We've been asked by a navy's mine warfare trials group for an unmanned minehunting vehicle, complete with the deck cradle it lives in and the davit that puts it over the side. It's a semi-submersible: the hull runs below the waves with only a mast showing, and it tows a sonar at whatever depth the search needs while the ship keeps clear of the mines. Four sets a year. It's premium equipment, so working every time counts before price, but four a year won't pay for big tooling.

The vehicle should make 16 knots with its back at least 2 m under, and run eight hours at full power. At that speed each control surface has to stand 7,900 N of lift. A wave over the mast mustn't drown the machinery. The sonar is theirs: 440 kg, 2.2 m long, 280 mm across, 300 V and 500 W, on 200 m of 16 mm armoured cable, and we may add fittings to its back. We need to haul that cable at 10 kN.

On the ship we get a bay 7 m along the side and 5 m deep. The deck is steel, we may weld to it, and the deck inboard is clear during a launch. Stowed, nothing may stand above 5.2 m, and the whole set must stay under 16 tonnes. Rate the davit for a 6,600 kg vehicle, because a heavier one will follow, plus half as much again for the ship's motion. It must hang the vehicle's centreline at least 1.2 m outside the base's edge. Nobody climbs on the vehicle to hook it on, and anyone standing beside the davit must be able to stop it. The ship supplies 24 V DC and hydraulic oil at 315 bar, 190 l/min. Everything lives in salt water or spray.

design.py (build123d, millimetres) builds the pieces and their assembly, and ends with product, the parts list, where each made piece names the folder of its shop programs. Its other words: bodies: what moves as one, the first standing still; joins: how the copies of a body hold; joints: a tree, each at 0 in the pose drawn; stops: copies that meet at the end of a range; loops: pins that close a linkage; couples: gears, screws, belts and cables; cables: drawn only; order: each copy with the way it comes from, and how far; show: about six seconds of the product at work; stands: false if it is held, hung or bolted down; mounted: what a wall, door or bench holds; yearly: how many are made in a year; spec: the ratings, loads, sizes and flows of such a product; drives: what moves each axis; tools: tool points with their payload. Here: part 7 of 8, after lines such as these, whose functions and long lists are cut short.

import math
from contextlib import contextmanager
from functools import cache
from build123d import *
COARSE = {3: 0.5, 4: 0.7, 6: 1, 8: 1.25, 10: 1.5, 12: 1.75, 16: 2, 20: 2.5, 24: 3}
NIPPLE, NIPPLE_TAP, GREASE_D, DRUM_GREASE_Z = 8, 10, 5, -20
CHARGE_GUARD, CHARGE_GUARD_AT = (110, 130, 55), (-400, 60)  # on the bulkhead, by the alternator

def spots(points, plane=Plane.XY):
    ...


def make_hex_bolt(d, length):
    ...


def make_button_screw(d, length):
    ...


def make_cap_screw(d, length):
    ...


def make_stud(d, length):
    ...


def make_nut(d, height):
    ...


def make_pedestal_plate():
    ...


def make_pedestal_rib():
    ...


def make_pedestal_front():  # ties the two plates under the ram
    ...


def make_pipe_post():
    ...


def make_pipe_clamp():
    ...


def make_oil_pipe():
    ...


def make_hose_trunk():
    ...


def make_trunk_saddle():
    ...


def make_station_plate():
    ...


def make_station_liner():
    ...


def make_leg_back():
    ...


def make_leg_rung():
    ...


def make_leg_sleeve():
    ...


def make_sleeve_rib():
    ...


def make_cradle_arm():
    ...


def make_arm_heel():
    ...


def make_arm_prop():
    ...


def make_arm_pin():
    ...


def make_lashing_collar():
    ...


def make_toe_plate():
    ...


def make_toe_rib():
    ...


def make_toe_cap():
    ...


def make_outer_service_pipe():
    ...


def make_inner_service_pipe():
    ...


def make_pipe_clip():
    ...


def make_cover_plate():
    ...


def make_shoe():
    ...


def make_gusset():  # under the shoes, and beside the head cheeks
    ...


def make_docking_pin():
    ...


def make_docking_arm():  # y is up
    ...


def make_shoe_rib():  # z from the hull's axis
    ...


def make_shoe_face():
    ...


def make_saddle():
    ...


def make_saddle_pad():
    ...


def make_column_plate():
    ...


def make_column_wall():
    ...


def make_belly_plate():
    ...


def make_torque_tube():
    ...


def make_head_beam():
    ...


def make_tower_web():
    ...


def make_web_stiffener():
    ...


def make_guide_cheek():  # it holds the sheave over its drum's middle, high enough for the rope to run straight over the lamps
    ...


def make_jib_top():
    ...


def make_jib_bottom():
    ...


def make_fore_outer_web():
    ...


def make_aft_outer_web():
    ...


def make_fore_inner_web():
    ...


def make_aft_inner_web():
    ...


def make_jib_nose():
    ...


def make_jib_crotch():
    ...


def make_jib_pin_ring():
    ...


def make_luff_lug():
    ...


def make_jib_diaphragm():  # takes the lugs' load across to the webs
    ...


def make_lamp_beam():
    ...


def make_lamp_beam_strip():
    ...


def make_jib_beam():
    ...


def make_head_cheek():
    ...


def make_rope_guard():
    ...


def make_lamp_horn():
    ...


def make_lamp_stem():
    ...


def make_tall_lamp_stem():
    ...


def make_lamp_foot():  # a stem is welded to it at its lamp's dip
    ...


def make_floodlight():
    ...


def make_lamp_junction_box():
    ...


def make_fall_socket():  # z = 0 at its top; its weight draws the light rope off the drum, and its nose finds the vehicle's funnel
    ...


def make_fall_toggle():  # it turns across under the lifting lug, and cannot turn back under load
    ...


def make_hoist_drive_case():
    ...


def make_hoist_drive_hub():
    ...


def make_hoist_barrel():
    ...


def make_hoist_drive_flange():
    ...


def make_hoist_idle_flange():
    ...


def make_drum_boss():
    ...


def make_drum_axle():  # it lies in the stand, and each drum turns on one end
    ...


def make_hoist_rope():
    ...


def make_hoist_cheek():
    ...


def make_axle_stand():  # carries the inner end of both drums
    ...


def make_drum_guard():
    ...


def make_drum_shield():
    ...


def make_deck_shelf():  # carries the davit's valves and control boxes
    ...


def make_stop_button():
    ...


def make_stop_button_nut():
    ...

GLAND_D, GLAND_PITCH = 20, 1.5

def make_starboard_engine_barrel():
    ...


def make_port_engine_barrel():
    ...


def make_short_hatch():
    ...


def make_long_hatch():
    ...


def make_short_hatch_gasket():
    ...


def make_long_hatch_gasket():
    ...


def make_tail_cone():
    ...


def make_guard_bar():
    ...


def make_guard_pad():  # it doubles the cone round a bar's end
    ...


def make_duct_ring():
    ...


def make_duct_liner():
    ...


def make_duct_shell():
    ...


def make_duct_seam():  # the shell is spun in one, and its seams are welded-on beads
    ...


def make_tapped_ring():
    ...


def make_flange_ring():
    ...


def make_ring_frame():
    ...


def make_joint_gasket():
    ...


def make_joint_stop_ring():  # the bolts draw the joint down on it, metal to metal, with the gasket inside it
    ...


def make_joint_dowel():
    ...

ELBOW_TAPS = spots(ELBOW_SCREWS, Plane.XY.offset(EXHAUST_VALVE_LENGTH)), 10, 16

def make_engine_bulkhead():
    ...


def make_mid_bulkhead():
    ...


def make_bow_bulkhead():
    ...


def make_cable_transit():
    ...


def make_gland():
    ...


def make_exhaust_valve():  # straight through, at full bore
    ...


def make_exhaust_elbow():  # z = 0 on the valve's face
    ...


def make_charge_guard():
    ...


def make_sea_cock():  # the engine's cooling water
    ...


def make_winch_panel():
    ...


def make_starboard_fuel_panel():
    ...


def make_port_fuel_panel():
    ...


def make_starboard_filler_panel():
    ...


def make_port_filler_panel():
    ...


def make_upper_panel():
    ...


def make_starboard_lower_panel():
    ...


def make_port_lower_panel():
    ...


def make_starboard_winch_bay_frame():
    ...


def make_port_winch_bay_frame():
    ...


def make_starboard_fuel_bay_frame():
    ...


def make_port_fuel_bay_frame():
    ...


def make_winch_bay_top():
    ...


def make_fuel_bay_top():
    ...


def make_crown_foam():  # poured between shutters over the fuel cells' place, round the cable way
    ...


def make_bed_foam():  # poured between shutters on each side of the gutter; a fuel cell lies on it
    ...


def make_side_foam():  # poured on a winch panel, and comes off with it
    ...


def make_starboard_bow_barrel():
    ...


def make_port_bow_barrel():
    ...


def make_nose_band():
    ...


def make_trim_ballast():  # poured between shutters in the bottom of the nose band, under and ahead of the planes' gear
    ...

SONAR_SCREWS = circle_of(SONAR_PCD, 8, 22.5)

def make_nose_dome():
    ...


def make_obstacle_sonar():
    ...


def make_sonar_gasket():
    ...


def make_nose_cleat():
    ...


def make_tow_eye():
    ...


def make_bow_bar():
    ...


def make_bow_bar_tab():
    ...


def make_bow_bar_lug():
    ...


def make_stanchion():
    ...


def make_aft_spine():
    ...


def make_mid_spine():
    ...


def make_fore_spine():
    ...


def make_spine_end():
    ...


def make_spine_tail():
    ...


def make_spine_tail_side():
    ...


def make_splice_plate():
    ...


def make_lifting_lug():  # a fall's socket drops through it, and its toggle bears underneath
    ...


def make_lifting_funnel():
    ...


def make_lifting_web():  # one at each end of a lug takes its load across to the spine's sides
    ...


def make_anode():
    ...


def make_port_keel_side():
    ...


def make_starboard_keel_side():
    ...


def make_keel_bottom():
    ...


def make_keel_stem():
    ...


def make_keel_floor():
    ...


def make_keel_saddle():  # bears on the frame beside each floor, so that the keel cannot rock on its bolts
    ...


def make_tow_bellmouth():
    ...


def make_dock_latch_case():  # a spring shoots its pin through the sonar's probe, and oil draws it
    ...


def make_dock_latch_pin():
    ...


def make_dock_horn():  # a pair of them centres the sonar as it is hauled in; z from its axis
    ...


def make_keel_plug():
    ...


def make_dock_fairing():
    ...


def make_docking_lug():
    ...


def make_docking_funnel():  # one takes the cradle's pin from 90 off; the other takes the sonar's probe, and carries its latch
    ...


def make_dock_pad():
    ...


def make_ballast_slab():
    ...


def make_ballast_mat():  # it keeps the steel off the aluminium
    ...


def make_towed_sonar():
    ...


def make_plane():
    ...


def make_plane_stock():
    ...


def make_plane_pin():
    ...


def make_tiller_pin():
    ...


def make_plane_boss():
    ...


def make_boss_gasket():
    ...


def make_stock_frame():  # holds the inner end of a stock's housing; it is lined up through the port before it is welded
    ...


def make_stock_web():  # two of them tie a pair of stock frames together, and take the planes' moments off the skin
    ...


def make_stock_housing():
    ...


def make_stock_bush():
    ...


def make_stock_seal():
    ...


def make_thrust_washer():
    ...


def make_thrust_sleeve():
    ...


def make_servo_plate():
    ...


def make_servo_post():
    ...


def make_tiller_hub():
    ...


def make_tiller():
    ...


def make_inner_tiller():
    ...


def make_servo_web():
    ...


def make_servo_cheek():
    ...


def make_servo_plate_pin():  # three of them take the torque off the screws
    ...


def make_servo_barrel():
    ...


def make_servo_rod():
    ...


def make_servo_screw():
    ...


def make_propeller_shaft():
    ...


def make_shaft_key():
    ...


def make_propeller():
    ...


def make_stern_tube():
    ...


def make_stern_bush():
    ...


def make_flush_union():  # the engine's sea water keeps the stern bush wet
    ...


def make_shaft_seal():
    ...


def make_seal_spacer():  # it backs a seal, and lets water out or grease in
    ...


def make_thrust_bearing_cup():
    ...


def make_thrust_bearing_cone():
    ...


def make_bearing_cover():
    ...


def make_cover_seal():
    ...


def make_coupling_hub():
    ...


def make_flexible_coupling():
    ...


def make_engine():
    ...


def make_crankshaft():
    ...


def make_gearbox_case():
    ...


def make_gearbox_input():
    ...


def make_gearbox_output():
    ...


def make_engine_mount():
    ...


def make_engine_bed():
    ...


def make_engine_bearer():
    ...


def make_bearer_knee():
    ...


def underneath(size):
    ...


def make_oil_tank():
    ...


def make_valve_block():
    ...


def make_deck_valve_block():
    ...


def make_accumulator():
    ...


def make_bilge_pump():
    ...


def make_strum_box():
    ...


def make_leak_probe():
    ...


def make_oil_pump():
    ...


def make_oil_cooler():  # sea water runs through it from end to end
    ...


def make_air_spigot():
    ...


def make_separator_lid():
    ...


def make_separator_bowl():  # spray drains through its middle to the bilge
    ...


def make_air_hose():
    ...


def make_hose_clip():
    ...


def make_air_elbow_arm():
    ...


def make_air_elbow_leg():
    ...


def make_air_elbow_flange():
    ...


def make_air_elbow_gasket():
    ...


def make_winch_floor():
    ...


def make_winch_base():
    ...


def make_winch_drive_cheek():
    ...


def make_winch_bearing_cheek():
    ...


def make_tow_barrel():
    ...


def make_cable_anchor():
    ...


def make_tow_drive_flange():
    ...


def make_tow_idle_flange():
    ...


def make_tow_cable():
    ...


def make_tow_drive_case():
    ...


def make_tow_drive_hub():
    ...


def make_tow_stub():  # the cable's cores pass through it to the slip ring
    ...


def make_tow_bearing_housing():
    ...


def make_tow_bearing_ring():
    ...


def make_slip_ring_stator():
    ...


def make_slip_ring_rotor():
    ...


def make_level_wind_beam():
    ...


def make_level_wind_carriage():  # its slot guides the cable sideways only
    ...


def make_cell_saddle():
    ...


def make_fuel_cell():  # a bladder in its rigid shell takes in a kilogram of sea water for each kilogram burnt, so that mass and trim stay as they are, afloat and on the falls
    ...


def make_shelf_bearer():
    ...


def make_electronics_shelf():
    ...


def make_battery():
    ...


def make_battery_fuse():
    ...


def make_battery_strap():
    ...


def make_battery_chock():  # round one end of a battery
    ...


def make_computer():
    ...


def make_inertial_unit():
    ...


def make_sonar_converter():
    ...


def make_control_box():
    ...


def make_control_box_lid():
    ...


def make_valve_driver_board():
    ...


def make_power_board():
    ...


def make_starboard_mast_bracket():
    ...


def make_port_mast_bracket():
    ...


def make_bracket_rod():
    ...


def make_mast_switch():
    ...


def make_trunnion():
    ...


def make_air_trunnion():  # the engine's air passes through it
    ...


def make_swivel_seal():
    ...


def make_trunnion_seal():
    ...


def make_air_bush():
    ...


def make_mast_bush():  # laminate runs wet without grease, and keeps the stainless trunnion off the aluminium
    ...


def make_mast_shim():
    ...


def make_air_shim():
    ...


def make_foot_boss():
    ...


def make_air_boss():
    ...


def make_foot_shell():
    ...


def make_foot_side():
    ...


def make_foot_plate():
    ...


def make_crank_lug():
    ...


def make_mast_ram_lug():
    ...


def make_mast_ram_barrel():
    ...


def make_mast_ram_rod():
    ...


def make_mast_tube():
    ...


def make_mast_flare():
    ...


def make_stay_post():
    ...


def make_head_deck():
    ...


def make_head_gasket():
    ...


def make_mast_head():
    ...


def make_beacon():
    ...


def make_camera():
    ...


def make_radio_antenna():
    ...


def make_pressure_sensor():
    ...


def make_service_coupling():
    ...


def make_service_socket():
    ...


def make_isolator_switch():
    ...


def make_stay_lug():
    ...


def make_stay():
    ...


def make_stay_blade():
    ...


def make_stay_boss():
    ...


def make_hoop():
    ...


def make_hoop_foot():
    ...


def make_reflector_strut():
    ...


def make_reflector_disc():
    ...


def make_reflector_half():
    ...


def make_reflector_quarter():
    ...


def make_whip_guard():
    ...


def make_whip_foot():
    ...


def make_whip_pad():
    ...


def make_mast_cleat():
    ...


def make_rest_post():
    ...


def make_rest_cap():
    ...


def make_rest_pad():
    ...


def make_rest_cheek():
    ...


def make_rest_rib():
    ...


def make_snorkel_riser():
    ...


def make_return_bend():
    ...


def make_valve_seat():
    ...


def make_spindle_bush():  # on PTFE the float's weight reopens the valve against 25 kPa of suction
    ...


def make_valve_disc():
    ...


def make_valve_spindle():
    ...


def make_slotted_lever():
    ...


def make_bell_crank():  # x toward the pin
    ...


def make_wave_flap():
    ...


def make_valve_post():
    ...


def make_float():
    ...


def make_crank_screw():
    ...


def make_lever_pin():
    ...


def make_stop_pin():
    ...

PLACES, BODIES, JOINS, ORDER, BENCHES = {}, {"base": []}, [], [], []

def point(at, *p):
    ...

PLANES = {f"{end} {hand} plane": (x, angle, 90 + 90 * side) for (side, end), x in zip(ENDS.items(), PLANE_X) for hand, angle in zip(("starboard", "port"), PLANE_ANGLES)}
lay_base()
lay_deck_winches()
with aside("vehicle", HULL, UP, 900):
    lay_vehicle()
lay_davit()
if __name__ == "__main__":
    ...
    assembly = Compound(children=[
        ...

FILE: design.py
        *[at * make_pedestal_plate() for at in PLACES["Pedestal plate"]],  # Pedestal plate
        *[at * make_pedestal_rib() for at in PLACES["Pedestal rib"]],  # Pedestal rib
        *[at * make_pedestal_front() for at in PLACES["Pedestal front"]],  # Pedestal front
        *[at * make_pipe_post() for at in PLACES["Pipe post"]],  # Pipe post
        *[at * make_pipe_clamp() for at in PLACES["Pipe clamp"]],  # Pipe clamp
        *[at * make_oil_pipe() for at in PLACES["Oil pipe"]],  # Oil pipe
        *[at * make_hose_trunk() for at in PLACES["Hose trunk"]],  # Hose trunk
        *[at * make_trunk_saddle() for at in PLACES["Trunk saddle"]],  # Trunk saddle
        *[at * make_station_plate() for at in PLACES["Station plate"]],  # Station plate
        *[at * make_station_liner() for at in PLACES["Station liner"]],  # Station liner
        *[at * make_leg_back() for at in PLACES["Leg back"]],  # Leg back
        *[at * make_leg_rung() for at in PLACES["Leg rung"]],  # Leg rung
        *[at * make_leg_sleeve() for at in PLACES["Leg sleeve"]],  # Leg sleeve
        *[at * make_sleeve_rib() for at in PLACES["Sleeve rib"]],  # Sleeve rib
        *[at * make_cradle_arm() for at in PLACES["Cradle arm"]],  # Cradle arm
        *[at * make_arm_heel() for at in PLACES["Arm heel"]],  # Arm heel
        *[at * make_arm_prop() for at in PLACES["Arm prop"]],  # Arm prop
        *[at * make_arm_pin() for at in PLACES["Arm pin"]],  # Arm pin
        *[at * make_lashing_collar() for at in PLACES["Lashing collar"]],  # Lashing collar
        *[at * make_toe_plate() for at in PLACES["Toe plate"]],  # Toe plate
        *[at * make_toe_rib() for at in PLACES["Toe rib"]],  # Toe rib
        *[at * make_toe_cap() for at in PLACES["Toe cap"]],  # Toe cap
        *[at * make_outer_service_pipe() for at in PLACES["Outer service pipe"]],  # Outer service pipe
        *[at * make_inner_service_pipe() for at in PLACES["Inner service pipe"]],  # Inner service pipe
        *[at * make_pipe_clip() for at in PLACES["Pipe clip"]],  # Pipe clip
        *[at * make_cover_plate() for at in PLACES["Cover plate"]],  # Cover plate
        *[at * make_shoe() for at in PLACES["Shoe"]],  # Shoe
        *[at * make_gusset() for at in PLACES["Gusset"]],  # Gusset
        *[at * make_docking_pin() for at in PLACES["Docking pin"]],  # Docking pin
        *[at * make_docking_arm() for at in PLACES["Docking arm"]],  # Docking arm
        *[at * make_shoe_rib() for at in PLACES["Shoe rib"]],  # Shoe rib
        *[at * make_shoe_face() for at in PLACES["Shoe face"]],  # Shoe face
        *[at * make_saddle() for at in PLACES["Saddle"]],  # Saddle
        *[at * make_saddle_pad() for at in PLACES["Saddle pad"]],  # Saddle pad
        *[at * make_column_plate() for at in PLACES["Column plate"]],  # Column plate
        *[at * make_column_wall() for at in PLACES["Column wall"]],  # Column wall
        *[at * make_belly_plate() for at in PLACES["Belly plate"]],  # Belly plate
        *[at * make_torque_tube() for at in PLACES["Torque tube"]],  # Torque tube
        *[at * make_head_beam() for at in PLACES["Head beam"]],  # Head beam
        *[at * make_tower_web() for at in PLACES["Tower web"]],  # Tower web
        *[at * make_web_stiffener() for at in PLACES["Web stiffener"]],  # Web stiffener
        *[at * make_guide_cheek() for at in PLACES["Guide cheek"]],  # Guide cheek
        *[at * make_jib_top() for at in PLACES["Jib top"]],  # Jib top
        *[at * make_jib_bottom() for at in PLACES["Jib bottom"]],  # Jib bottom
        *[at * make_fore_outer_web() for at in PLACES["Fore outer web"]],  # Fore outer web
        *[at * make_aft_outer_web() for at in PLACES["Aft outer web"]],  # Aft outer web
        *[at * make_fore_inner_web() for at in PLACES["Fore inner web"]],  # Fore inner web
        *[at * make_aft_inner_web() for at in PLACES["Aft inner web"]],  # Aft inner web
        *[at * make_jib_nose() for at in PLACES["Jib nose"]],  # Jib nose
        *[at * make_jib_crotch() for at in PLACES["Jib crotch"]],  # Jib crotch
        *[at * make_jib_pin_ring() for at in PLACES["Jib pin ring"]],  # Jib pin ring
        *[at * make_luff_lug() for at in PLACES["Luff lug"]],  # Luff lug
        *[at * make_jib_diaphragm() for at in PLACES["Jib diaphragm"]],  # Jib diaphragm
        *[at * make_lamp_beam() for at in PLACES["Lamp beam"]],  # Lamp beam
        *[at * make_lamp_beam_strip() for at in PLACES["Lamp beam strip"]],  # Lamp beam strip
        *[at * make_jib_beam() for at in PLACES["Jib beam"]],  # Jib beam
        *[at * make_head_cheek() for at in PLACES["Head cheek"]],  # Head cheek
        *[at * make_rope_guard() for at in PLACES["Rope guard"]],  # Rope guard
        *[at * make_lamp_horn() for at in PLACES["Lamp horn"]],  # Lamp horn
        *[at * make_lamp_stem() for at in PLACES["Lamp stem"]],  # Lamp stem
        *[at * make_tall_lamp_stem() for at in PLACES["Tall lamp stem"]],  # Tall lamp stem
        *[at * make_lamp_foot() for at in PLACES["Lamp foot"]],  # Lamp foot
        *[at * make_floodlight() for at in PLACES["Floodlight"]],  # Floodlight
        *[at * make_nut(16, 14.8) for at in PLACES["Floodlight nut"]],  # Floodlight nut
        *[at * make_lamp_junction_box() for at in PLACES["Lamp junction box"]],  # Lamp junction box
        *[at * make_fall_socket() for at in PLACES["Fall socket"]],  # Fall socket
        *[at * make_fall_toggle() for at in PLACES["Fall toggle"]],  # Fall toggle
        *[at * make_hoist_drive_case() for at in PLACES["Hoist drive case"]],  # Hoist drive case
        *[at * make_hoist_drive_hub() for at in PLACES["Hoist drive hub"]],  # Hoist drive hub
        *[at * make_hex_bolt(16, 45) for at in PLACES["Hoist drive bolt"]],  # Hoist drive bolt
        *[at * make_hoist_barrel() for at in PLACES["Hoist barrel"]],  # Hoist barrel
        *[at * make_hoist_drive_flange() for at in PLACES["Hoist drive flange"]],  # Hoist drive flange
        *[at * make_hoist_idle_flange() for at in PLACES["Hoist idle flange"]],  # Hoist idle flange
        *[at * make_drum_boss() for at in PLACES["Drum boss"]],  # Drum boss
        *[at * make_drum_axle() for at in PLACES["Drum axle"]],  # Drum axle
        *[at * make_hoist_rope() for at in PLACES["Hoist rope"]],  # Hoist rope
        *[at * make_hoist_cheek() for at in PLACES["Hoist cheek"]],  # Hoist cheek
        *[at * make_axle_stand() for at in PLACES["Axle stand"]],  # Axle stand
        *[at * make_drum_guard() for at in PLACES["Drum guard"]],  # Drum guard
        *[at * make_drum_shield() for at in PLACES["Drum shield"]],  # Drum shield
        *[at * make_deck_shelf() for at in PLACES["Deck shelf"]],  # Deck shelf
        *[at * make_stop_button() for at in PLACES["Stop button"]],  # Stop button
        *[at * make_stop_button_nut() for at in PLACES["Stop button nut"]],  # Stop button nut
        *[at * make_starboard_engine_barrel() for at in PLACES["Starboard engine barrel"]],  # Starboard engine barrel
        *[at * make_port_engine_barrel() for at in PLACES["Port engine barrel"]],  # Port engine barrel
        *[at * make_short_hatch() for at in PLACES["Short hatch"]],  # Short hatch
        *[at * make_long_hatch() for at in PLACES["Long hatch"]],  # Long hatch
        *[at * make_short_hatch_gasket() for at in PLACES["Short hatch gasket"]],  # Short hatch gasket
        *[at * make_long_hatch_gasket() for at in PLACES["Long hatch gasket"]],  # Long hatch gasket
        *[at * make_button_screw(8, 22) for at in PLACES["Hatch screw"]],  # Hatch screw
        *[at * make_tail_cone() for at in PLACES["Tail cone"]],  # Tail cone
        *[at * make_guard_bar() for at in PLACES["Guard bar"]],  # Guard bar
        *[at * make_guard_pad() for at in PLACES["Guard pad"]],  # Guard pad
        *[at * make_duct_ring() for at in PLACES["Duct ring"]],  # Duct ring
        *[at * make_duct_liner() for at in PLACES["Duct liner"]],  # Duct liner
        *[at * make_duct_shell() for at in PLACES["Duct shell"]],  # Duct shell
        *[at * make_duct_seam() for at in PLACES["Duct seam"]],  # Duct seam
        *[at * make_tapped_ring() for at in PLACES["Tapped ring"]],  # Tapped ring
        *[at * make_flange_ring() for at in PLACES["Flange ring"]],  # Flange ring
        *[at * make_ring_frame() for at in PLACES["Ring frame"]],  # Ring frame
        *[at * make_joint_gasket() for at in PLACES["Joint gasket"]],  # Joint gasket
        *[at * make_joint_stop_ring() for at in PLACES["Joint stop ring"]],  # Joint stop ring
        *[at * make_joint_dowel() for at in PLACES["Joint dowel"]],  # Joint dowel
        *[at * make_engine_bulkhead() for at in PLACES["Engine bulkhead"]],  # Engine bulkhead
        *[at * make_mid_bulkhead() for at in PLACES["Mid bulkhead"]],  # Mid bulkhead
        *[at * make_bow_bulkhead() for at in PLACES["Bow bulkhead"]],  # Bow bulkhead
        *[at * make_hex_bolt(12, 50) for at in PLACES["Joint bolt"]],  # Joint bolt
        *[at * make_cable_transit() for at in PLACES["Cable transit"]],  # Cable transit
        *[at * make_gland() for at in PLACES["Gland"]],  # Gland
        *[at * make_exhaust_valve() for at in PLACES["Exhaust valve"]],  # Exhaust valve
        *[at * make_exhaust_elbow() for at in PLACES["Exhaust elbow"]],  # Exhaust elbow
        *[at * make_sea_cock() for at in PLACES["Sea cock"]],  # Sea cock

        *[at * make_charge_guard() for at in PLACES["Charge guard"]],  # Charge guard
        *[at * make_hex_bolt(10, 25) for at in PLACES["Valve flange bolt"]],  # Valve flange bolt
        *[at * make_winch_panel() for at in PLACES["Winch panel"]],  # Winch panel
        *[at * make_starboard_fuel_panel() for at in PLACES["Starboard fuel panel"]],  # Starboard fuel panel
        *[at * make_port_fuel_panel() for at in PLACES["Port fuel panel"]],  # Port fuel panel
        *[at * make_starboard_filler_panel() for at in PLACES["Starboard filler panel"]],  # Starboard filler panel
        *[at * make_port_filler_panel() for at in PLACES["Port filler panel"]],  # Port filler panel
        *[at * make_upper_panel() for at in PLACES["Upper panel"]],  # Upper panel
        *[at * make_starboard_lower_panel() for at in PLACES["Starboard lower panel"]],  # Starboard lower panel
        *[at * make_port_lower_panel() for at in PLACES["Port lower panel"]],  # Port lower panel
        *[at * make_button_screw(8, 16) for at in PLACES["Panel screw"]],  # Panel screw
        *[at * make_starboard_winch_bay_frame() for at in PLACES["Starboard winch bay frame"]],  # Starboard winch bay frame
        *[at * make_port_winch_bay_frame() for at in PLACES["Port winch bay frame"]],  # Port winch bay frame
        *[at * make_starboard_fuel_bay_frame() for at in PLACES["Starboard fuel bay frame"]],  # Starboard fuel bay frame
        *[at * make_port_fuel_bay_frame() for at in PLACES["Port fuel bay frame"]],  # Port fuel bay frame
        *[at * make_winch_bay_top() for at in PLACES["Winch bay top"]],  # Winch bay top
        *[at * make_fuel_bay_top() for at in PLACES["Fuel bay top"]],  # Fuel bay top
        *[at * make_crown_foam() for at in PLACES["Crown foam"]],  # Crown foam
        *[at * make_bed_foam() for at in PLACES["Bed foam"]],  # Bed foam
        *[at * make_side_foam() for at in PLACES["Side foam"]],  # Side foam
        *[at * make_starboard_bow_barrel() for at in PLACES["Starboard bow barrel"]],  # Starboard bow barrel
        *[at * make_port_bow_barrel() for at in PLACES["Port bow barrel"]],  # Port bow barrel
        *[at * make_nose_band() for at in PLACES["Nose band"]],  # Nose band
        *[at * make_nose_dome() for at in PLACES["Nose dome"]],  # Nose dome
        *[at * make_obstacle_sonar() for at in PLACES["Obstacle sonar"]],  # Obstacle sonar
        *[at * make_sonar_gasket() for at in PLACES["Sonar gasket"]],  # Sonar gasket
        *[at * make_nose_cleat() for at in PLACES["Nose cleat"]],  # Nose cleat
        *[at * make_tow_eye() for at in PLACES["Tow eye"]],  # Tow eye
        *[at * make_bow_bar() for at in PLACES["Bow bar"]],  # Bow bar
        *[at * make_bow_bar_tab() for at in PLACES["Bow bar tab"]],  # Bow bar tab
        *[at * make_bow_bar_lug() for at in PLACES["Bow bar lug"]],  # Bow bar lug
        *[at * make_hex_bolt(12, 30) for at in PLACES["Fixing bolt"]],  # Fixing bolt
        *[at * make_stanchion() for at in PLACES["Stanchion"]],  # Stanchion
        *[at * make_aft_spine() for at in PLACES["Aft spine"]],  # Aft spine
        *[at * make_mid_spine() for at in PLACES["Mid spine"]],  # Mid spine
        *[at * make_fore_spine() for at in PLACES["Fore spine"]],  # Fore spine
        *[at * make_spine_end() for at in PLACES["Spine end"]],  # Spine end
        *[at * make_spine_tail() for at in PLACES["Spine tail"]],  # Spine tail
        *[at * make_spine_tail_side() for at in PLACES["Spine tail side"]],  # Spine tail side
        *[at * make_splice_plate() for at in PLACES["Splice plate"]],  # Splice plate
        *[at * make_lifting_lug() for at in PLACES["Lifting lug"]],  # Lifting lug
        *[at * make_lifting_funnel() for at in PLACES["Lifting funnel"]],  # Lifting funnel
        *[at * make_lifting_web() for at in PLACES["Lifting web"]],  # Lifting web
        *[at * make_anode() for at in PLACES["Anode"]],  # Anode
        *[at * make_hex_bolt(10, 60) for at in PLACES["Anode bolt"]],  # Anode bolt
        *[at * make_port_keel_side() for at in PLACES["Port keel side"]],  # Port keel side
        *[at * make_starboard_keel_side() for at in PLACES["Starboard keel side"]],  # Starboard keel side
        *[at * make_keel_bottom() for at in PLACES["Keel bottom"]],  # Keel bottom
        *[at * make_keel_stem() for at in PLACES["Keel stem"]],  # Keel stem
        *[at * make_keel_floor() for at in PLACES["Keel floor"]],  # Keel floor
        *[at * make_keel_saddle() for at in PLACES["Keel saddle"]],  # Keel saddle
        *[at * make_hex_bolt(20, 55) for at in PLACES["Keel bolt"]],  # Keel bolt
        *[at * make_keel_plug() for at in PLACES["Keel plug"]],  # Keel plug
        *[at * make_tow_bellmouth() for at in PLACES["Tow bellmouth"]],  # Tow bellmouth
        *[at * make_dock_fairing() for at in PLACES["Dock fairing"]],  # Dock fairing
        *[at * make_docking_lug() for at in PLACES["Docking lug"]],  # Docking lug
        *[at * make_docking_funnel() for at in PLACES["Docking funnel"]],  # Docking funnel
        *[at * make_dock_pad() for at in PLACES["Dock pad"]],  # Dock pad
        *[at * make_dock_latch_case() for at in PLACES["Dock latch case"]],  # Dock latch case
        *[at * make_dock_latch_pin() for at in PLACES["Dock latch pin"]],  # Dock latch pin
        *[at * make_dock_horn() for at in PLACES["Dock horn"]],  # Dock horn
        *[at * make_ballast_slab() for at in PLACES["Ballast slab"]],  # Ballast slab
        *[at * make_ballast_mat() for at in PLACES["Ballast mat"]],  # Ballast mat
        *[at * make_stud(20, 350) for at in PLACES["Ballast stud"]],  # Ballast stud
        *[at * make_nut(20, 18) for at in PLACES["Ballast nut"]],  # Ballast nut
        *[at * make_towed_sonar() for at in PLACES["Towed sonar"]],  # Towed sonar
        *[at * make_plane() for at in PLACES["Plane"]],  # Plane
        *[at * make_plane_stock() for at in PLACES["Plane stock"]],  # Plane stock
        *[at * make_plane_pin() for at in PLACES["Plane pin"]],  # Plane pin
        *[at * make_tiller_pin() for at in PLACES["Tiller pin"]],  # Tiller pin
        *[at * make_plane_boss() for at in PLACES["Plane boss"]],  # Plane boss
        *[at * make_boss_gasket() for at in PLACES["Boss gasket"]],  # Boss gasket
        *[at * make_stock_frame() for at in PLACES["Stock frame"]],  # Stock frame
        *[at * make_stock_web() for at in PLACES["Stock web"]],  # Stock web
        *[at * make_stock_housing() for at in PLACES["Stock housing"]],  # Stock housing
        *[at * make_stock_bush() for at in PLACES["Stock bush"]],  # Stock bush
        *[at * make_stock_seal() for at in PLACES["Stock seal"]],  # Stock seal
        *[at * make_thrust_washer() for at in PLACES["Thrust washer"]],  # Thrust washer
        *[at * make_thrust_sleeve() for at in PLACES["Thrust sleeve"]],  # Thrust sleeve
        *[at * make_servo_plate() for at in PLACES["Servo plate"]],  # Servo plate
        *[at * make_servo_plate_pin() for at in PLACES["Servo plate pin"]],  # Servo plate pin
        *[at * make_cap_screw(10, 45) for at in PLACES["Servo plate screw"]],  # Servo plate screw
        *[at * make_servo_post() for at in PLACES["Servo post"]],  # Servo post
        *[at * make_servo_web() for at in PLACES["Servo web"]],  # Servo web
        *[at * make_servo_cheek() for at in PLACES["Servo cheek"]],  # Servo cheek
        *[at * make_tiller_hub() for at in PLACES["Tiller hub"]],  # Tiller hub
        *[at * make_tiller() for at in PLACES["Tiller"]],  # Tiller
        *[at * make_inner_tiller() for at in PLACES["Inner tiller"]],  # Inner tiller
        *[at * make_servo_barrel() for at in PLACES["Servo barrel"]],  # Servo barrel
        *[at * make_servo_rod() for at in PLACES["Servo rod"]],  # Servo rod
        *[at * make_servo_screw() for at in PLACES["Servo screw"]],  # Servo screw
        *[at * make_propeller_shaft() for at in PLACES["Propeller shaft"]],  # Propeller shaft
        *[at * make_shaft_key() for at in PLACES["Shaft key"]],  # Shaft key
        *[at * make_propeller() for at in PLACES["Propeller"]],  # Propeller
        *[at * make_stern_tube() for at in PLACES["Stern tube"]],  # Stern tube
        *[at * make_stern_bush() for at in PLACES["Stern bush"]],  # Stern bush
        *[at * make_stud(16, 40) for at in PLACES["Bush screw"]],  # Bush screw
        *[at * make_flush_union() for at in PLACES["Flush union"]],  # Flush union
        *[at * make_shaft_seal() for at in PLACES["Shaft seal"]],  # Shaft seal
        *[at * make_seal_spacer() for at in PLACES["Seal spacer"]],  # Seal spacer
        *[at * make_thrust_bearing_cup() for at in PLACES["Thrust bearing cup"]],  # Thrust bearing cup
        *[at * make_thrust_bearing_cone() for at in PLACES["Thrust bearing cone"]],  # Thrust bearing cone
        *[at * make_bearing_cover() for at in PLACES["Bearing cover"]],  # Bearing cover
        *[at * make_cover_seal() for at in PLACES["Cover seal"]],  # Cover seal
        *[at * make_cap_screw(8, 35) for at in PLACES["Bearing cover screw"]],  # Bearing cover screw
        *[at * make_coupling_hub() for at in PLACES["Coupling hub"]],  # Coupling hub
        *[at * make_flexible_coupling() for at in PLACES["Flexible coupling"]],  # Flexible coupling
        *[at * make_hex_bolt(12, 40) for at in PLACES["Flange bolt"]],  # Flange bolt
        *[at * make_engine() for at in PLACES["Engine"]],  # Engine
        *[at * make_crankshaft() for at in PLACES["Crankshaft"]],  # Crankshaft
        *[at * make_gearbox_case() for at in PLACES["Gearbox case"]],  # Gearbox case
        *[at * make_gearbox_input() for at in PLACES["Gearbox input"]],  # Gearbox input
        *[at * make_gearbox_output() for at in PLACES["Gearbox output"]],  # Gearbox output
        *[at * make_hex_bolt(10, 30) for at in PLACES["Bell housing bolt"]],  # Bell housing bolt
        *[at * make_engine_mount() for at in PLACES["Engine mount"]],  # Engine mount
        *[at * make_engine_bed() for at in PLACES["Engine bed"]],  # Engine bed
        *[at * make_engine_bearer() for at in PLACES["Engine bearer"]],  # Engine bearer
        *[at * make_bearer_knee() for at in PLACES["Bearer knee"]],  # Bearer knee
        *[at * make_oil_tank() for at in PLACES["Oil tank"]],  # Oil tank
        *[at * make_valve_block() for at in PLACES["Valve block"]],  # Valve block
        *[at * make_deck_valve_block() for at in PLACES["Deck valve block"]],  # Deck valve block
        *[at * make_accumulator() for at in PLACES["Accumulator"]],  # Accumulator
        *[at * make_bilge_pump() for at in PLACES["Bilge pump"]],  # Bilge pump
        *[at * make_strum_box() for at in PLACES["Strum box"]],  # Strum box
        *[at * make_leak_probe() for at in PLACES["Leak probe"]],  # Leak probe
        *[at * make_trim_ballast() for at in PLACES["Trim ballast"]],  # Trim ballast
        *[at * make_cap_screw(8, 30) for at in PLACES["Bed case screw"]],  # Bed case screw
        *[at * make_oil_pump() for at in PLACES["Oil pump"]],  # Oil pump
        *[at * make_oil_cooler() for at in PLACES["Oil cooler"]],  # Oil cooler
        *[at * make_air_spigot() for at in PLACES["Air spigot"]],  # Air spigot
        *[at * make_separator_lid() for at in PLACES["Separator lid"]],  # Separator lid
        *[at * make_separator_bowl() for at in PLACES["Separator bowl"]],  # Separator bowl
        *[at * make_air_hose() for at in PLACES["Air hose"]],  # Air hose
        *[at * make_hose_clip() for at in PLACES["Hose clip"]],  # Hose clip
        *[at * make_air_elbow_arm() for at in PLACES["Air elbow arm"]],  # Air elbow arm
        *[at * make_air_elbow_leg() for at in PLACES["Air elbow leg"]],  # Air elbow leg
        *[at * make_air_elbow_flange() for at in PLACES["Air elbow flange"]],  # Air elbow flange
        *[at * make_air_elbow_gasket() for at in PLACES["Air elbow gasket"]],  # Air elbow gasket
        *[at * make_winch_floor() for at in PLACES["Winch floor"]],  # Winch floor
        *[at * make_winch_base() for at in PLACES["Winch base"]],  # Winch base
        *[at * make_hex_bolt(10, 40) for at in PLACES["Winch base bolt"]],  # Winch base bolt
        *[at * make_winch_drive_cheek() for at in PLACES["Winch drive cheek"]],  # Winch drive cheek
        *[at * make_winch_bearing_cheek() for at in PLACES["Winch bearing cheek"]],  # Winch bearing cheek
        *[at * make_tow_barrel() for at in PLACES["Tow barrel"]],  # Tow barrel
        *[at * make_tow_drive_flange() for at in PLACES["Tow drive flange"]],  # Tow drive flange
        *[at * make_tow_idle_flange() for at in PLACES["Tow idle flange"]],  # Tow idle flange
        *[at * make_tow_cable() for at in PLACES["Tow cable"]],  # Tow cable
        *[at * make_cable_anchor() for at in PLACES["Cable anchor"]],  # Cable anchor
        *[at * make_tow_drive_case() for at in PLACES["Tow drive case"]],  # Tow drive case
        *[at * make_tow_drive_hub() for at in PLACES["Tow drive hub"]],  # Tow drive hub
        *[at * make_tow_stub() for at in PLACES["Tow stub"]],  # Tow stub
        *[at * make_tow_bearing_housing() for at in PLACES["Tow bearing housing"]],  # Tow bearing housing
        *[at * make_tow_bearing_ring() for at in PLACES["Tow bearing ring"]],  # Tow bearing ring
        *[at * make_slip_ring_stator() for at in PLACES["Slip ring stator"]],  # Slip ring stator
        *[at * make_slip_ring_rotor() for at in PLACES["Slip ring rotor"]],  # Slip ring rotor
        *[at * make_level_wind_beam() for at in PLACES["Level wind beam"]],  # Level wind beam
        *[at * make_level_wind_carriage() for at in PLACES["Level wind carriage"]],  # Level wind carriage
        *[at * make_cell_saddle() for at in PLACES["Cell saddle"]],  # Cell saddle
        *[at * make_fuel_cell() for at in PLACES["Fuel cell"]],  # Fuel cell
        *[at * make_shelf_bearer() for at in PLACES["Shelf bearer"]],  # Shelf bearer
        *[at * make_electronics_shelf() for at in PLACES["Electronics shelf"]],  # Electronics shelf
        *[at * make_cap_screw(8, 20) for at in PLACES["Case screw"]],  # Case screw
        *[at * make_battery() for at in PLACES["Battery"]],  # Battery
        *[at * make_battery_fuse() for at in PLACES["Battery fuse"]],  # Battery fuse
        *[at * make_battery_strap() for at in PLACES["Battery strap"]],  # Battery strap
        *[at * make_battery_chock() for at in PLACES["Battery chock"]],  # Battery chock
        *[at * make_stud(8, 250) for at in PLACES["Strap stud"]],  # Strap stud
        *[at * make_nut(8, 6.8) for at in PLACES["Strap nut"]],  # Strap nut
        *[at * make_computer() for at in PLACES["Computer"]],  # Computer
        *[at * make_inertial_unit() for at in PLACES["Inertial unit"]],  # Inertial unit
        *[at * make_sonar_converter() for at in PLACES["Sonar converter"]],  # Sonar converter
        *[at * make_pressure_sensor() for at in PLACES["Pressure sensor"]],  # Pressure sensor
        *[at * make_service_coupling() for at in PLACES["Service coupling"]],  # Service coupling
        *[at * make_service_socket() for at in PLACES["Service socket"]],  # Service socket
        *[at * make_isolator_switch() for at in PLACES["Isolator switch"]],  # Isolator switch
        *[at * make_control_box() for at in PLACES["Control box"]],  # Control box
        *[at * make_control_box_lid() for at in PLACES["Control box lid"]],  # Control box lid
        *[at * make_cap_screw(4, 16) for at in PLACES["Lid screw"]],  # Lid screw
        *[at * make_cap_screw(3, 8) for at in PLACES["Board screw"]],  # Board screw
        *[at * make_valve_driver_board() for at in PLACES["Valve driver board"]],  # Valve driver board
        *[at * make_power_board() for at in PLACES["Power board"]],  # Power board
        *[at * make_starboard_mast_bracket() for at in PLACES["Starboard mast bracket"]],  # Starboard mast bracket
        *[at * make_port_mast_bracket() for at in PLACES["Port mast bracket"]],  # Port mast bracket
        *[at * make_bracket_rod() for at in PLACES["Bracket rod"]],  # Bracket rod
        *[at * make_mast_switch() for at in PLACES["Mast switch"]],  # Mast switch
        *[at * make_trunnion() for at in PLACES["Trunnion"]],  # Trunnion
        *[at * make_air_trunnion() for at in PLACES["Air trunnion"]],  # Air trunnion
        *[at * make_swivel_seal() for at in PLACES["Swivel seal"]],  # Swivel seal
        *[at * make_trunnion_seal() for at in PLACES["Trunnion seal"]],  # Trunnion seal
        *[at * make_air_bush() for at in PLACES["Air bush"]],  # Air bush
        *[at * make_mast_bush() for at in PLACES["Mast bush"]],  # Mast bush
        *[at * make_mast_shim() for at in PLACES["Mast shim"]],  # Mast shim
        *[at * make_air_shim() for at in PLACES["Air shim"]],  # Air shim
        *[at * make_foot_boss() for at in PLACES["Foot boss"]],  # Foot boss
        *[at * make_air_boss() for at in PLACES["Air boss"]],  # Air boss
        *[at * make_foot_shell() for at in PLACES["Foot shell"]],  # Foot shell
        *[at * make_foot_side() for at in PLACES["Foot side"]],  # Foot side
        *[at * make_foot_plate() for at in PLACES["Foot plate"]],  # Foot plate
        *[at * make_crank_lug() for at in PLACES["Crank lug"]],  # Crank lug
        *[at * make_mast_ram_lug() for at in PLACES["Mast ram lug"]],  # Mast ram lug
        *[at * make_mast_ram_barrel() for at in PLACES["Mast ram barrel"]],  # Mast ram barrel
        *[at * make_mast_ram_rod() for at in PLACES["Mast ram rod"]],  # Mast ram rod
        *[at * make_mast_tube() for at in PLACES["Mast tube"]],  # Mast tube
        *[at * make_mast_flare() for at in PLACES["Mast flare"]],  # Mast flare
        *[at * make_stay_post() for at in PLACES["Stay post"]],  # Stay post
        *[at * make_head_deck() for at in PLACES["Head deck"]],  # Head deck
        *[at * make_head_gasket() for at in PLACES["Head gasket"]],  # Head gasket
        *[at * make_mast_head() for at in PLACES["Mast head"]],  # Mast head
        *[at * make_button_screw(8, 25) for at in PLACES["Head screw"]],  # Head screw
        *[at * make_beacon() for at in PLACES["Beacon"]],  # Beacon
        *[at * make_camera() for at in PLACES["Camera"]],  # Camera
        *[at * make_radio_antenna() for at in PLACES["Radio antenna"]],  # Radio antenna
        *[at * make_stay_lug() for at in PLACES["Stay lug"]],  # Stay lug
        *[at * make_stay() for at in PLACES["Stay"]],  # Stay
        *[at * make_stay_blade() for at in PLACES["Stay blade"]],  # Stay blade
        *[at * make_stay_boss() for at in PLACES["Stay boss"]],  # Stay boss
        *[at * make_hoop() for at in PLACES["Hoop"]],  # Hoop
        *[at * make_hoop_foot() for at in PLACES["Hoop foot"]],  # Hoop foot
        *[at * make_reflector_strut() for at in PLACES["Reflector strut"]],  # Reflector strut
        *[at * make_reflector_disc() for at in PLACES["Reflector disc"]],  # Reflector disc
        *[at * make_reflector_half() for at in PLACES["Reflector half"]],  # Reflector half
        *[at * make_reflector_quarter() for at in PLACES["Reflector quarter"]],  # Reflector quarter
        *[at * make_whip_guard() for at in PLACES["Whip guard"]],  # Whip guard
        *[at * make_whip_foot() for at in PLACES["Whip foot"]],  # Whip foot
        *[at * make_whip_pad() for at in PLACES["Whip pad"]],  # Whip pad
        *[at * make_mast_cleat() for at in PLACES["Mast cleat"]],  # Mast cleat
        *[at * make_rest_post() for at in PLACES["Rest post"]],  # Rest post
        *[at * make_rest_cap() for at in PLACES["Rest cap"]],  # Rest cap
        *[at * make_rest_pad() for at in PLACES["Rest pad"]],  # Rest pad
        *[at * make_rest_cheek() for at in PLACES["Rest cheek"]],  # Rest cheek
        *[at * make_rest_rib() for at in PLACES["Rest rib"]],  # Rest rib
        *[at * make_snorkel_riser() for at in PLACES["Snorkel riser"]],  # Snorkel riser
        *[at * make_return_bend() for at in PLACES["Return bend"]],  # Return bend
        *[at * make_valve_seat() for at in PLACES["Valve seat"]],  # Valve seat
        *[at * make_spindle_bush() for at in PLACES["Spindle bush"]],  # Spindle bush
        *[at * make_valve_disc() for at in PLACES["Valve disc"]],  # Valve disc
        *[at * make_stud(6, 6) for at in PLACES["Disc screw"]],  # Disc screw
        *[at * make_valve_spindle() for at in PLACES["Valve spindle"]],  # Valve spindle
        *[at * make_slotted_lever() for at in PLACES["Slotted lever"]],  # Slotted lever
        *[at * make_bell_crank() for at in PLACES["Bell crank"]],  # Bell crank
        *[at * make_wave_flap() for at in PLACES["Wave flap"]],  # Wave flap
        *[at * make_valve_post() for at in PLACES["Valve post"]],  # Valve post
        *[at * make_float() for at in PLACES["Float"]],  # Float
        *[at * make_crank_screw() for at in PLACES["Crank screw"]],  # Crank screw
        *[at * make_lever_pin() for at in PLACES["Lever pin"]],  # Lever pin
        *[at * make_stop_pin() for at in PLACES["Stop pin"]],  # Stop pin
    ])

GREY = "#6b7582 paint"
STEEL, DRAWN_STEEL, PIN_STEEL, BALLAST_STEEL, STAINLESS = "structural steel S355", "steel DC01", "alloy steel 42CrMo4", "mild steel S235", "stainless steel 316"
HULL_PLATE, BAR, TUBE, EXTRUSION, CASTING = "aluminium 5052-H32", "aluminium 6061-T6", "aluminium 5052-H32", "aluminium 6063-T6", "aluminium A356"
BRONZE, RUBBER, ACETAL, LAMINATE, CIRCUIT = "phosphor bronze", "rubber NBR", "acetal (POM)", "phenolic laminate", "FR4"


def made(folder, material, finish):
    return {"folder": folder, "material": material, "finish": finish}


def bought(name, grams, finish, threads=(), material=None):
    return {"bought": name, "grams": grams, "finish": finish, **({"threads": threads} if threads else {}), **({"material": material} if material else {})}


def tapped(places, d, depth):
    return [{"male": False, "d": d, "pitch": COARSE[d], "from": point(at), "to": point(at, 0, 0, -depth)} for at in places]


def threaded(d, length, pitch=None):
    return [{"male": True, "d": d, "pitch": pitch or COARSE[d], "from": [0, 0, 0], "to": [0, 0, -length]}]


def planes(pitch, yaw=0):
    return {name: angle for name, angle in zip(PLANES, (pitch + yaw, yaw - pitch, -pitch - yaw, pitch - yaw))}


product = {
    "name": "Semi-submersible minehunting vehicle on its cradle, with launching davit",
    "yearly": 4,
    "pieces": {
        "Clevis pin": made("clevis_pin", PIN_STEEL, GREY),
        "Ram pin": made("ram_pin", PIN_STEEL, GREY),
        "Jib pin": made("jib_pin", PIN_STEEL, GREY),
        "Pivot pin": made("pivot_pin", PIN_STEEL, GREY),
        "Sheave pin": made("sheave_pin", STAINLESS, GREY),
        "Mast ram pin": made("mast_ram_pin", STAINLESS, "stainless steel"),
        "Large keeper": made("large_keeper", STAINLESS, GREY),
        "Keeper": made("keeper", STAINLESS, GREY),
        "Small keeper": made("small_keeper", STAINLESS, "stainless steel"),
        "Pivot bush": made("pivot_bush", BRONZE, "bronze"),
        "Sheave bush": made("sheave_bush", BRONZE, "bronze"),
        "Pivot boss": made("pivot_boss", STEEL, GREY),
        "Jib boss": made("jib_boss", STEEL, GREY),
        "Hinge shim": made("hinge_shim", STAINLESS, "stainless steel"),
        "Sheave": made("sheave", STAINLESS, GREY),
        "Grease nipple": bought("grease nipple DIN 71412 A, M8, stainless", 5, "stainless steel", threaded(NIPPLE, 6)),
        "Swing ram barrel": bought("hydraulic cylinder 160/70 x 1035, 315 bar, with maintenance-free spherical eyes, load-holding valve and position transducer", 235000, GREY),
        "Swing ram rod": bought("hydraulic cylinder 160/70 x 1035, 315 bar, with maintenance-free spherical eyes, load-holding valve and position transducer", 56000, "chrome"),
        "Luff ram barrel": bought("hydraulic cylinder 100/70 x 470, 250 bar, with maintenance-free spherical eyes, load-holding valve and position transducer", 38000, GREY),
        "Luff ram rod": bought("hydraulic cylinder 100/70 x 470, 250 bar, with maintenance-free spherical eyes, load-holding valve and position transducer", 41000, GREY),
        "Side sole": made("side_sole", STEEL, GREY),
        "End sole": made("end_sole", STEEL, GREY),
        "Deck flange": made("deck_flange", STEEL, GREY),
        "Side beam": made("side_beam", STEEL, GREY),
        "End beam": made("end_beam", STEEL, GREY),
        "Skid beam": made("skid_beam", STEEL, GREY),
        "Skid sole": made("skid_sole", STEEL, GREY),
        "Skid rib": made("skid_rib", STEEL, GREY),
        "Bolt sleeve": made("bolt_sleeve", STEEL, GREY),
        "Sill": made("sill", STEEL, GREY),
        "Skid tie": made("skid_tie", STEEL, GREY),
        "Torsion box": made("torsion_box", STEEL, GREY),
        "Side tray": made("side_tray", STEEL, GREY),
        "Drip tray": made("drip_tray", STEEL, GREY),
        "Beam cap": made("beam_cap", STEEL, GREY),
        "Sill rib": made("sill_rib", STEEL, GREY),
        "Sill gusset": made("sill_gusset", STEEL, GREY),
        "Ram clevis": made("ram_clevis", STEEL, GREY),
        "Pedestal plate": made("pedestal_plate", STEEL, GREY),
        "Pedestal rib": made("pedestal_rib", STEEL, GREY),
        "Pedestal front": made("pedestal_front", STEEL, GREY),
        "Pipe post": made("pipe_post", STEEL, GREY),
        "Pipe clamp": made("pipe_clamp", STEEL, GREY),
        "Oil pipe": made("oil_pipe", STEEL, GREY),
        "Hose trunk": made("hose_trunk", STEEL, GREY),
        "Trunk saddle": made("trunk_saddle", STEEL, GREY),
        "Station plate": made("station_plate", STEEL, GREY),
        "Station liner": made("station_liner", STEEL, GREY),
        "Leg back": made("leg_back", STEEL, GREY),
        "Leg rung": made("leg_rung", STEEL, GREY),
        "Leg sleeve": made("leg_sleeve", STEEL, GREY),
        "Sleeve rib": made("sleeve_rib", STEEL, GREY),
        "Cradle arm": made("cradle_arm", STEEL, GREY),
        "Arm heel": made("arm_heel", STEEL, GREY),
        "Arm prop": made("arm_prop", STEEL, GREY),
        "Arm pin": made("arm_pin", STEEL, GREY),
        "Lashing collar": made("lashing_collar", STEEL, GREY),
        "Toe plate": made("toe_plate", STEEL, GREY),
        "Toe rib": made("toe_rib", STEEL, GREY),
        "Toe cap": made("toe_cap", STEEL, GREY),
        "Outer service pipe": made("outer_service_pipe", STEEL, GREY),
        "Inner service pipe": made("inner_service_pipe", STEEL, GREY),
        "Pipe clip": made("pipe_clip", STEEL, GREY),
        "Cover plate": made("cover_plate", STEEL, GREY),
        "Shoe": made("shoe", STEEL, GREY),
        "Gusset": made("gusset", STEEL, GREY),
        "Docking pin": made("docking_pin", STAINLESS, "stainless steel"),
        "Docking arm": made("docking_arm", STEEL, GREY),
        "Shoe rib": made("shoe_rib", STEEL, GREY),
        "Shoe face": made("shoe_face", STEEL, GREY),
        "Saddle": made("saddle", STEEL, GREY),
        "Saddle pad": made("saddle_pad", RUBBER, "black rubber"),
        "Column plate": made("column_plate", STEEL, GREY),
        "Column wall": made("column_wall", STEEL, GREY),
        "Belly plate": made("belly_plate", STEEL, GREY),
        "Torque tube": made("torque_tube", STEEL, GREY),
        "Head beam": made("head_beam", STEEL, GREY),
        "Tower web": made("tower_web", STEEL, GREY),
        "Web stiffener": made("web_stiffener", STEEL, GREY),
        "Guide cheek": made("guide_cheek", STEEL, GREY),
        "Jib top": made("jib_top", STEEL, GREY),
        "Jib bottom": made("jib_bottom", STEEL, GREY),
        "Fore outer web": made("fore_outer_web", STEEL, GREY),
        "Aft outer web": made("aft_outer_web", STEEL, GREY),
        "Fore inner web": made("fore_inner_web", STEEL, GREY),
        "Aft inner web": made("aft_inner_web", STEEL, GREY),
        "Jib nose": made("jib_nose", STEEL, GREY),
        "Jib crotch": made("jib_crotch", STEEL, GREY),
        "Jib pin ring": made("jib_pin_ring", STEEL, GREY),
        "Luff lug": made("luff_lug", STEEL, GREY),
        "Jib diaphragm": made("jib_diaphragm", STEEL, GREY),
        "Lamp beam": made("lamp_beam", STEEL, GREY),
        "Lamp beam strip": made("lamp_beam_strip", STEEL, GREY),
        "Jib beam": made("jib_beam", STEEL, GREY),
        "Head cheek": made("head_cheek", STEEL, GREY),
        "Rope guard": bought("coiled spring pin ISO 8748 16 x 90, stainless", 120, GREY),
        "Lamp horn": made("lamp_horn", DRAWN_STEEL, GREY),
        "Lamp stem": made("lamp_stem", STEEL, GREY),
        "Tall lamp stem": made("tall_lamp_stem", STEEL, GREY),
        "Lamp foot": made("lamp_foot", STEEL, GREY),
        "Floodlight": bought("LED floodlight insert 24 V 40 W, IP68, its lead through an M16 stem", 1400, GREY, threaded(16, 22)),
        "Lamp junction box": bought("marine junction box IP67, 8 ways", 1800, GREY),
        "Fall socket": bought("toggle lifting probe 56 mm, 6.6 t, for 20 mm fibre rope, stainless, radio-controlled, with gear motor and battery", 5000, GREY),
        "Fall toggle": bought("toggle lifting probe 56 mm, 6.6 t, for 20 mm fibre rope, stainless, radio-controlled, with gear motor and battery", 550, GREY),
        "Hoist drive case": bought("hydraulic winch motor with planetary gearbox 80:1, 24 kN m, with spring-applied disc brake, overload relief and encoder", 120000, GREY),
        "Hoist drive hub": bought("hydraulic winch motor with planetary gearbox 80:1, 24 kN m, with spring-applied disc brake, overload relief and encoder", 75000, GREY),
        "Hoist barrel": made("hoist_barrel", STEEL, GREY),
        "Hoist drive flange": made("hoist_drive_flange", STEEL, GREY),
        "Hoist idle flange": made("hoist_idle_flange", STEEL, GREY),
        "Drum boss": made("drum_boss", STEEL, GREY),
        "Drum axle": made("drum_axle", PIN_STEEL, GREY),
        "Hoist rope": bought("HMPE fibre hoist rope 20 mm, 12-strand, 360 kN, 120 m", 28000, "#59636e paint"),
        "Hoist cheek": made("hoist_cheek", STEEL, GREY),
        "Axle stand": made("axle_stand", STEEL, GREY),
        "Drum guard": made("drum_guard", STEEL, GREY),
        "Drum shield": made("drum_shield", STEEL, GREY),
        "Deck shelf": made("deck_shelf", STEEL, GREY),
        "Stop button": bought("emergency stop button 22 mm, 2 NC contacts, IP67", 150, "red plastic", [{"male": True, "d": 22, "pitch": 1, "from": [0, 0, 0], "to": [0, 0, -25]}]),
        "Stop button nut": bought("panel nut M22 x 1", 10, "black plastic", [{"male": False, "d": 22, "pitch": 1, "from": [0, 0, 0], "to": [0, 0, -6]}]),
        "Starboard engine barrel": made("starboard_engine_barrel", HULL_PLATE, GREY),
        "Port engine barrel": made("port_engine_barrel", HULL_PLATE, GREY),
        "Short hatch": made("short_hatch", HULL_PLATE, GREY),
        "Long hatch": made("long_hatch", HULL_PLATE, GREY),
        "Short hatch gasket": made("short_hatch_gasket", RUBBER, "black rubber"),
        "Long hatch gasket": made("long_hatch_gasket", RUBBER, "black rubber"),
        "Tail cone": made("tail_cone", HULL_PLATE, GREY),
        "Guard bar": made("guard_bar", HULL_PLATE, GREY),
        "Guard pad": made("guard_pad", HULL_PLATE, GREY),
        "Duct ring": made("duct_ring", HULL_PLATE, GREY),
        "Duct liner": made("duct_liner", HULL_PLATE, GREY),
        "Duct shell": made("duct_shell", HULL_PLATE, GREY),
        "Duct seam": made("duct_seam", HULL_PLATE, GREY),
        "Tapped ring": made("tapped_ring", HULL_PLATE, GREY),
        "Flange ring": made("flange_ring", HULL_PLATE, GREY),
        "Ring frame": made("ring_frame", HULL_PLATE, GREY),
        "Joint gasket": made("joint_gasket", RUBBER, "black rubber"),
        "Joint stop ring": made("joint_stop_ring", HULL_PLATE, GREY),
        "Joint dowel": bought("dowel pin ISO 8734 16 x 60, stainless", 95, "stainless steel"),
        "Engine bulkhead": made("engine_bulkhead", HULL_PLATE, GREY),
        "Mid bulkhead": made("mid_bulkhead", HULL_PLATE, GREY),
        "Bow bulkhead": made("bow_bulkhead", HULL_PLATE, GREY),
        "Cable transit": bought("round multi-cable transit 150 mm, nine ways with blanking cores, expanding", 1600, "black rubber"),
        "Gland": bought("cable gland M20 x 1.5, stainless, IP68", 70, "stainless steel", threaded(GLAND_D, 10, GLAND_PITCH)),
        "Exhaust valve": bought("full-bore wet exhaust valve DN 150, nickel alloy, non-return and spring-closed, 24 V 1 A, with drain and flange O-ring", 13000, "stainless steel", tapped(*ELBOW_TAPS)),
        "Exhaust elbow": bought("flanged wet exhaust elbow DN 150, 90 degrees, glass laminate, with flange O-ring", 3200, "#30343a plastic"),
        "Sea cock": bought("flanged sea cock DN 40, spring-closed, 24 V 1 A, with strainer and flange O-ring, stainless", 2600, "stainless steel"),
        "Charge guard": bought("shore charge isolator 24 V, IP67, with a 40 A fuse at its battery stud, blocking diode and contactor", 1100, "#30343a paint", tapped(underneath(CHARGE_GUARD), 8, 12)),
        "Winch panel": made("winch_panel", HULL_PLATE, GREY),
        "Starboard fuel panel": made("starboard_fuel_panel", HULL_PLATE, GREY),
        "Port fuel panel": made("port_fuel_panel", HULL_PLATE, GREY),
        "Starboard filler panel": made("starboard_filler_panel", HULL_PLATE, GREY),
        "Port filler panel": made("port_filler_panel", HULL_PLATE, GREY),
        "Upper panel": made("upper_panel", HULL_PLATE, GREY),
        "Starboard lower panel": made("starboard_lower_panel", HULL_PLATE, GREY),
        "Port lower panel": made("port_lower_panel", HULL_PLATE, GREY),
        "Starboard winch bay frame": made("starboard_winch_bay_frame", HULL_PLATE, GREY),
        "Port winch bay frame": made("port_winch_bay_frame", HULL_PLATE, GREY),
        "Starboard fuel bay frame": made("starboard_fuel_bay_frame", HULL_PLATE, GREY),
        "Port fuel bay frame": made("port_fuel_bay_frame", HULL_PLATE, GREY),
        "Winch bay top": made("winch_bay_top", HULL_PLATE, GREY),
        "Fuel bay top": made("fuel_bay_top", HULL_PLATE, GREY),
        "Crown foam": bought("two-part polyurethane foaming resin for buoyancy, closed-cell, 130 kg/m3, 200 l", 26000, "#d8c27a plastic", material="resin"),
        "Bed foam": bought("two-part polyurethane foaming resin for buoyancy, closed-cell, 130 kg/m3, 75 l", 9600, "#d8c27a plastic", material="resin"),
        "Side foam": bought("two-part polyurethane foaming resin for buoyancy, closed-cell, 130 kg/m3, 115 l", 15000, "#d8c27a plastic", material="resin"),
        "Starboard bow barrel": made("starboard_bow_barrel", HULL_PLATE, GREY),
        "Port bow barrel": made("port_bow_barrel", HULL_PLATE, GREY),
        "Nose band": made("nose_band", HULL_PLATE, GREY),
        "Nose dome": made("nose_dome", HULL_PLATE, GREY),

        "Obstacle sonar": bought("forward-looking obstacle sonar 24 V 60 W, flange mounted", 28000, "#4d545c paint", tapped(spots(SONAR_SCREWS), 8, 16)),
        "Sonar gasket": made("sonar_gasket", RUBBER, "black rubber"),
        "Nose cleat": made("nose_cleat", HULL_PLATE, GREY),
        "Tow eye": made("tow_eye", HULL_PLATE, GREY),
        "Bow bar": made("bow_bar", TUBE, GREY),
        "Bow bar tab": made("bow_bar_tab", HULL_PLATE, GREY),
        "Bow bar lug": made("bow_bar_lug", HULL_PLATE, GREY),
        "Stanchion": made("stanchion", HULL_PLATE, GREY),
        "Aft spine": made("aft_spine", HULL_PLATE, GREY),
        "Mid spine": made("mid_spine", HULL_PLATE, GREY),
        "Fore spine": made("fore_spine", HULL_PLATE, GREY),
        "Spine end": made("spine_end", HULL_PLATE, GREY),
        "Spine tail": made("spine_tail", HULL_PLATE, GREY),
        "Spine tail side": made("spine_tail_side", HULL_PLATE, GREY),
        "Splice plate": made("splice_plate", HULL_PLATE, GREY),
        "Lifting lug": made("lifting_lug", HULL_PLATE, GREY),
        "Lifting funnel": made("lifting_funnel", BAR, GREY),
        "Lifting web": made("lifting_web", HULL_PLATE, GREY),
        "Anode": bought("zinc hull anode 420 x 45 x 40", 5200, GREY),
        "Port keel side": made("port_keel_side", HULL_PLATE, GREY),
        "Starboard keel side": made("starboard_keel_side", HULL_PLATE, GREY),
        "Keel bottom": made("keel_bottom", HULL_PLATE, GREY),
        "Keel stem": made("keel_stem", BAR, GREY),
        "Keel floor": made("keel_floor", BAR, GREY),
        "Keel saddle": made("keel_saddle", HULL_PLATE, GREY),
        "Keel plug": made("keel_plug", HULL_PLATE, GREY),
        "Tow bellmouth": bought("cast polyurethane cable bellmouth, 320 mm bend radius, flanged", 23000, "#30343a plastic"),
        "Dock fairing": made("dock_fairing", CASTING, GREY),
        "Docking lug": made("docking_lug", HULL_PLATE, GREY),
        "Docking funnel": made("docking_funnel", BAR, GREY),
        "Dock pad": made("dock_pad", RUBBER, "black rubber"),
        "Dock latch case": bought("subsea hydraulic locking cylinder 40/25 x 75, 200 bar, spring-shot, with end switches", 7500, "stainless steel"),
        "Dock latch pin": bought("subsea hydraulic locking cylinder 40/25 x 75, 200 bar, spring-shot, with end switches", 550, "stainless steel"),
        "Dock horn": made("dock_horn", HULL_PLATE, GREY),
        "Ballast slab": made("ballast_slab", BALLAST_STEEL, GREY),
        "Ballast mat": made("ballast_mat", RUBBER, "black rubber"),
        "Towed sonar": bought("variable-depth minehunting sonar 300 V 500 W, with depressor wing and docking probe", 440000, GREY),
        "Plane": made("plane", CASTING, GREY),
        "Plane stock": made("plane_stock", STAINLESS, "stainless steel"),
        "Plane pin": bought("coiled spring pin ISO 8748 20 x 75, stainless", 160, GREY),
        "Tiller pin": bought("coiled spring pin ISO 8748 20 x 100, stainless", 210, "stainless steel"),
        "Plane boss": made("plane_boss", HULL_PLATE, GREY),
        "Boss gasket": made("boss_gasket", RUBBER, "black rubber"),
        "Stock frame": made("stock_frame", HULL_PLATE, GREY),
        "Stock web": made("stock_web", HULL_PLATE, GREY),
        "Stock housing": made("stock_housing", BAR, GREY),
        "Stock bush": made("stock_bush", BRONZE, "bronze"),
        "Stock seal": bought("rotary shaft seal 60 x 80 x 10, twin lip, NBR", 40, "black rubber"),
        "Thrust washer": made("thrust_washer", ACETAL, "white plastic"),
        "Thrust sleeve": made("thrust_sleeve", ACETAL, "white plastic"),
        "Servo plate": made("servo_plate", STAINLESS, "stainless steel"),
        "Servo plate pin": bought("coiled spring pin ISO 8748 12 x 40, stainless", 30, "stainless steel"),
        "Servo post": made("servo_post", STAINLESS, "stainless steel"),
        "Servo web": made("servo_web", STAINLESS, "stainless steel"),
        "Servo cheek": made("servo_cheek", STAINLESS, "stainless steel"),
        "Tiller hub": made("tiller_hub", STAINLESS, "stainless steel"),
        "Tiller": made("tiller", STAINLESS, "stainless steel"),
        "Inner tiller": made("inner_tiller", STAINLESS, "stainless steel"),
        "Servo barrel": bought("hydraulic servo cylinder 40/20 x 116, 200 bar, stainless, with position transducer", 4500, "stainless steel"),
        "Servo rod": bought("hydraulic servo cylinder 40/20 x 116, 200 bar, stainless, with position transducer", 1200, "chrome"),
        "Servo screw": bought("shoulder screw 25 x 50, M20 x 19, alloy steel 12.9", 360, "blackened steel", threaded(20, 19)),
        "Propeller shaft": made("propeller_shaft", STAINLESS, "stainless steel"),
        "Shaft key": bought("parallel key DIN 6885 A 18 x 11 x 160, stainless", 245, "stainless steel"),
        "Propeller": made("propeller", BRONZE, "#474e57 paint"),
        "Stern tube": made("stern_tube", BAR, GREY),
        "Stern bush": bought("water-lubricated stern bearing 75 x 95 x 150, fluted rubber in a phenolic shell", 520, "#2b2b2b plastic"),
        "Flush union": bought("hose union M16, 10 mm bore, stainless", 62, "stainless steel", threaded(16, 18)),
        "Shaft seal": bought("stern tube shaft seal 75 x 100 x 20, sea water, NBR", 200, "black rubber"),
        "Seal spacer": made("seal_spacer", STAINLESS, "stainless steel"),
        "Thrust bearing cup": bought("matched tapered roller bearing 32014 X/DF, 70 x 110 x 50", 900, "steel"),
        "Thrust bearing cone": bought("matched tapered roller bearing 32014 X/DF, 70 x 110 x 50", 900, "steel"),
        "Bearing cover": made("bearing_cover", STAINLESS, "stainless steel"),
        "Cover seal": bought("rotary shaft seal 90 x 110 x 10, NBR", 50, "black rubber"),
        "Coupling hub": made("coupling_hub", STAINLESS, "stainless steel"),
        "Flexible coupling": bought("flexible coupling shaft, 3 kN m, with 114 H7 registers", 21000, "#30343a paint"),
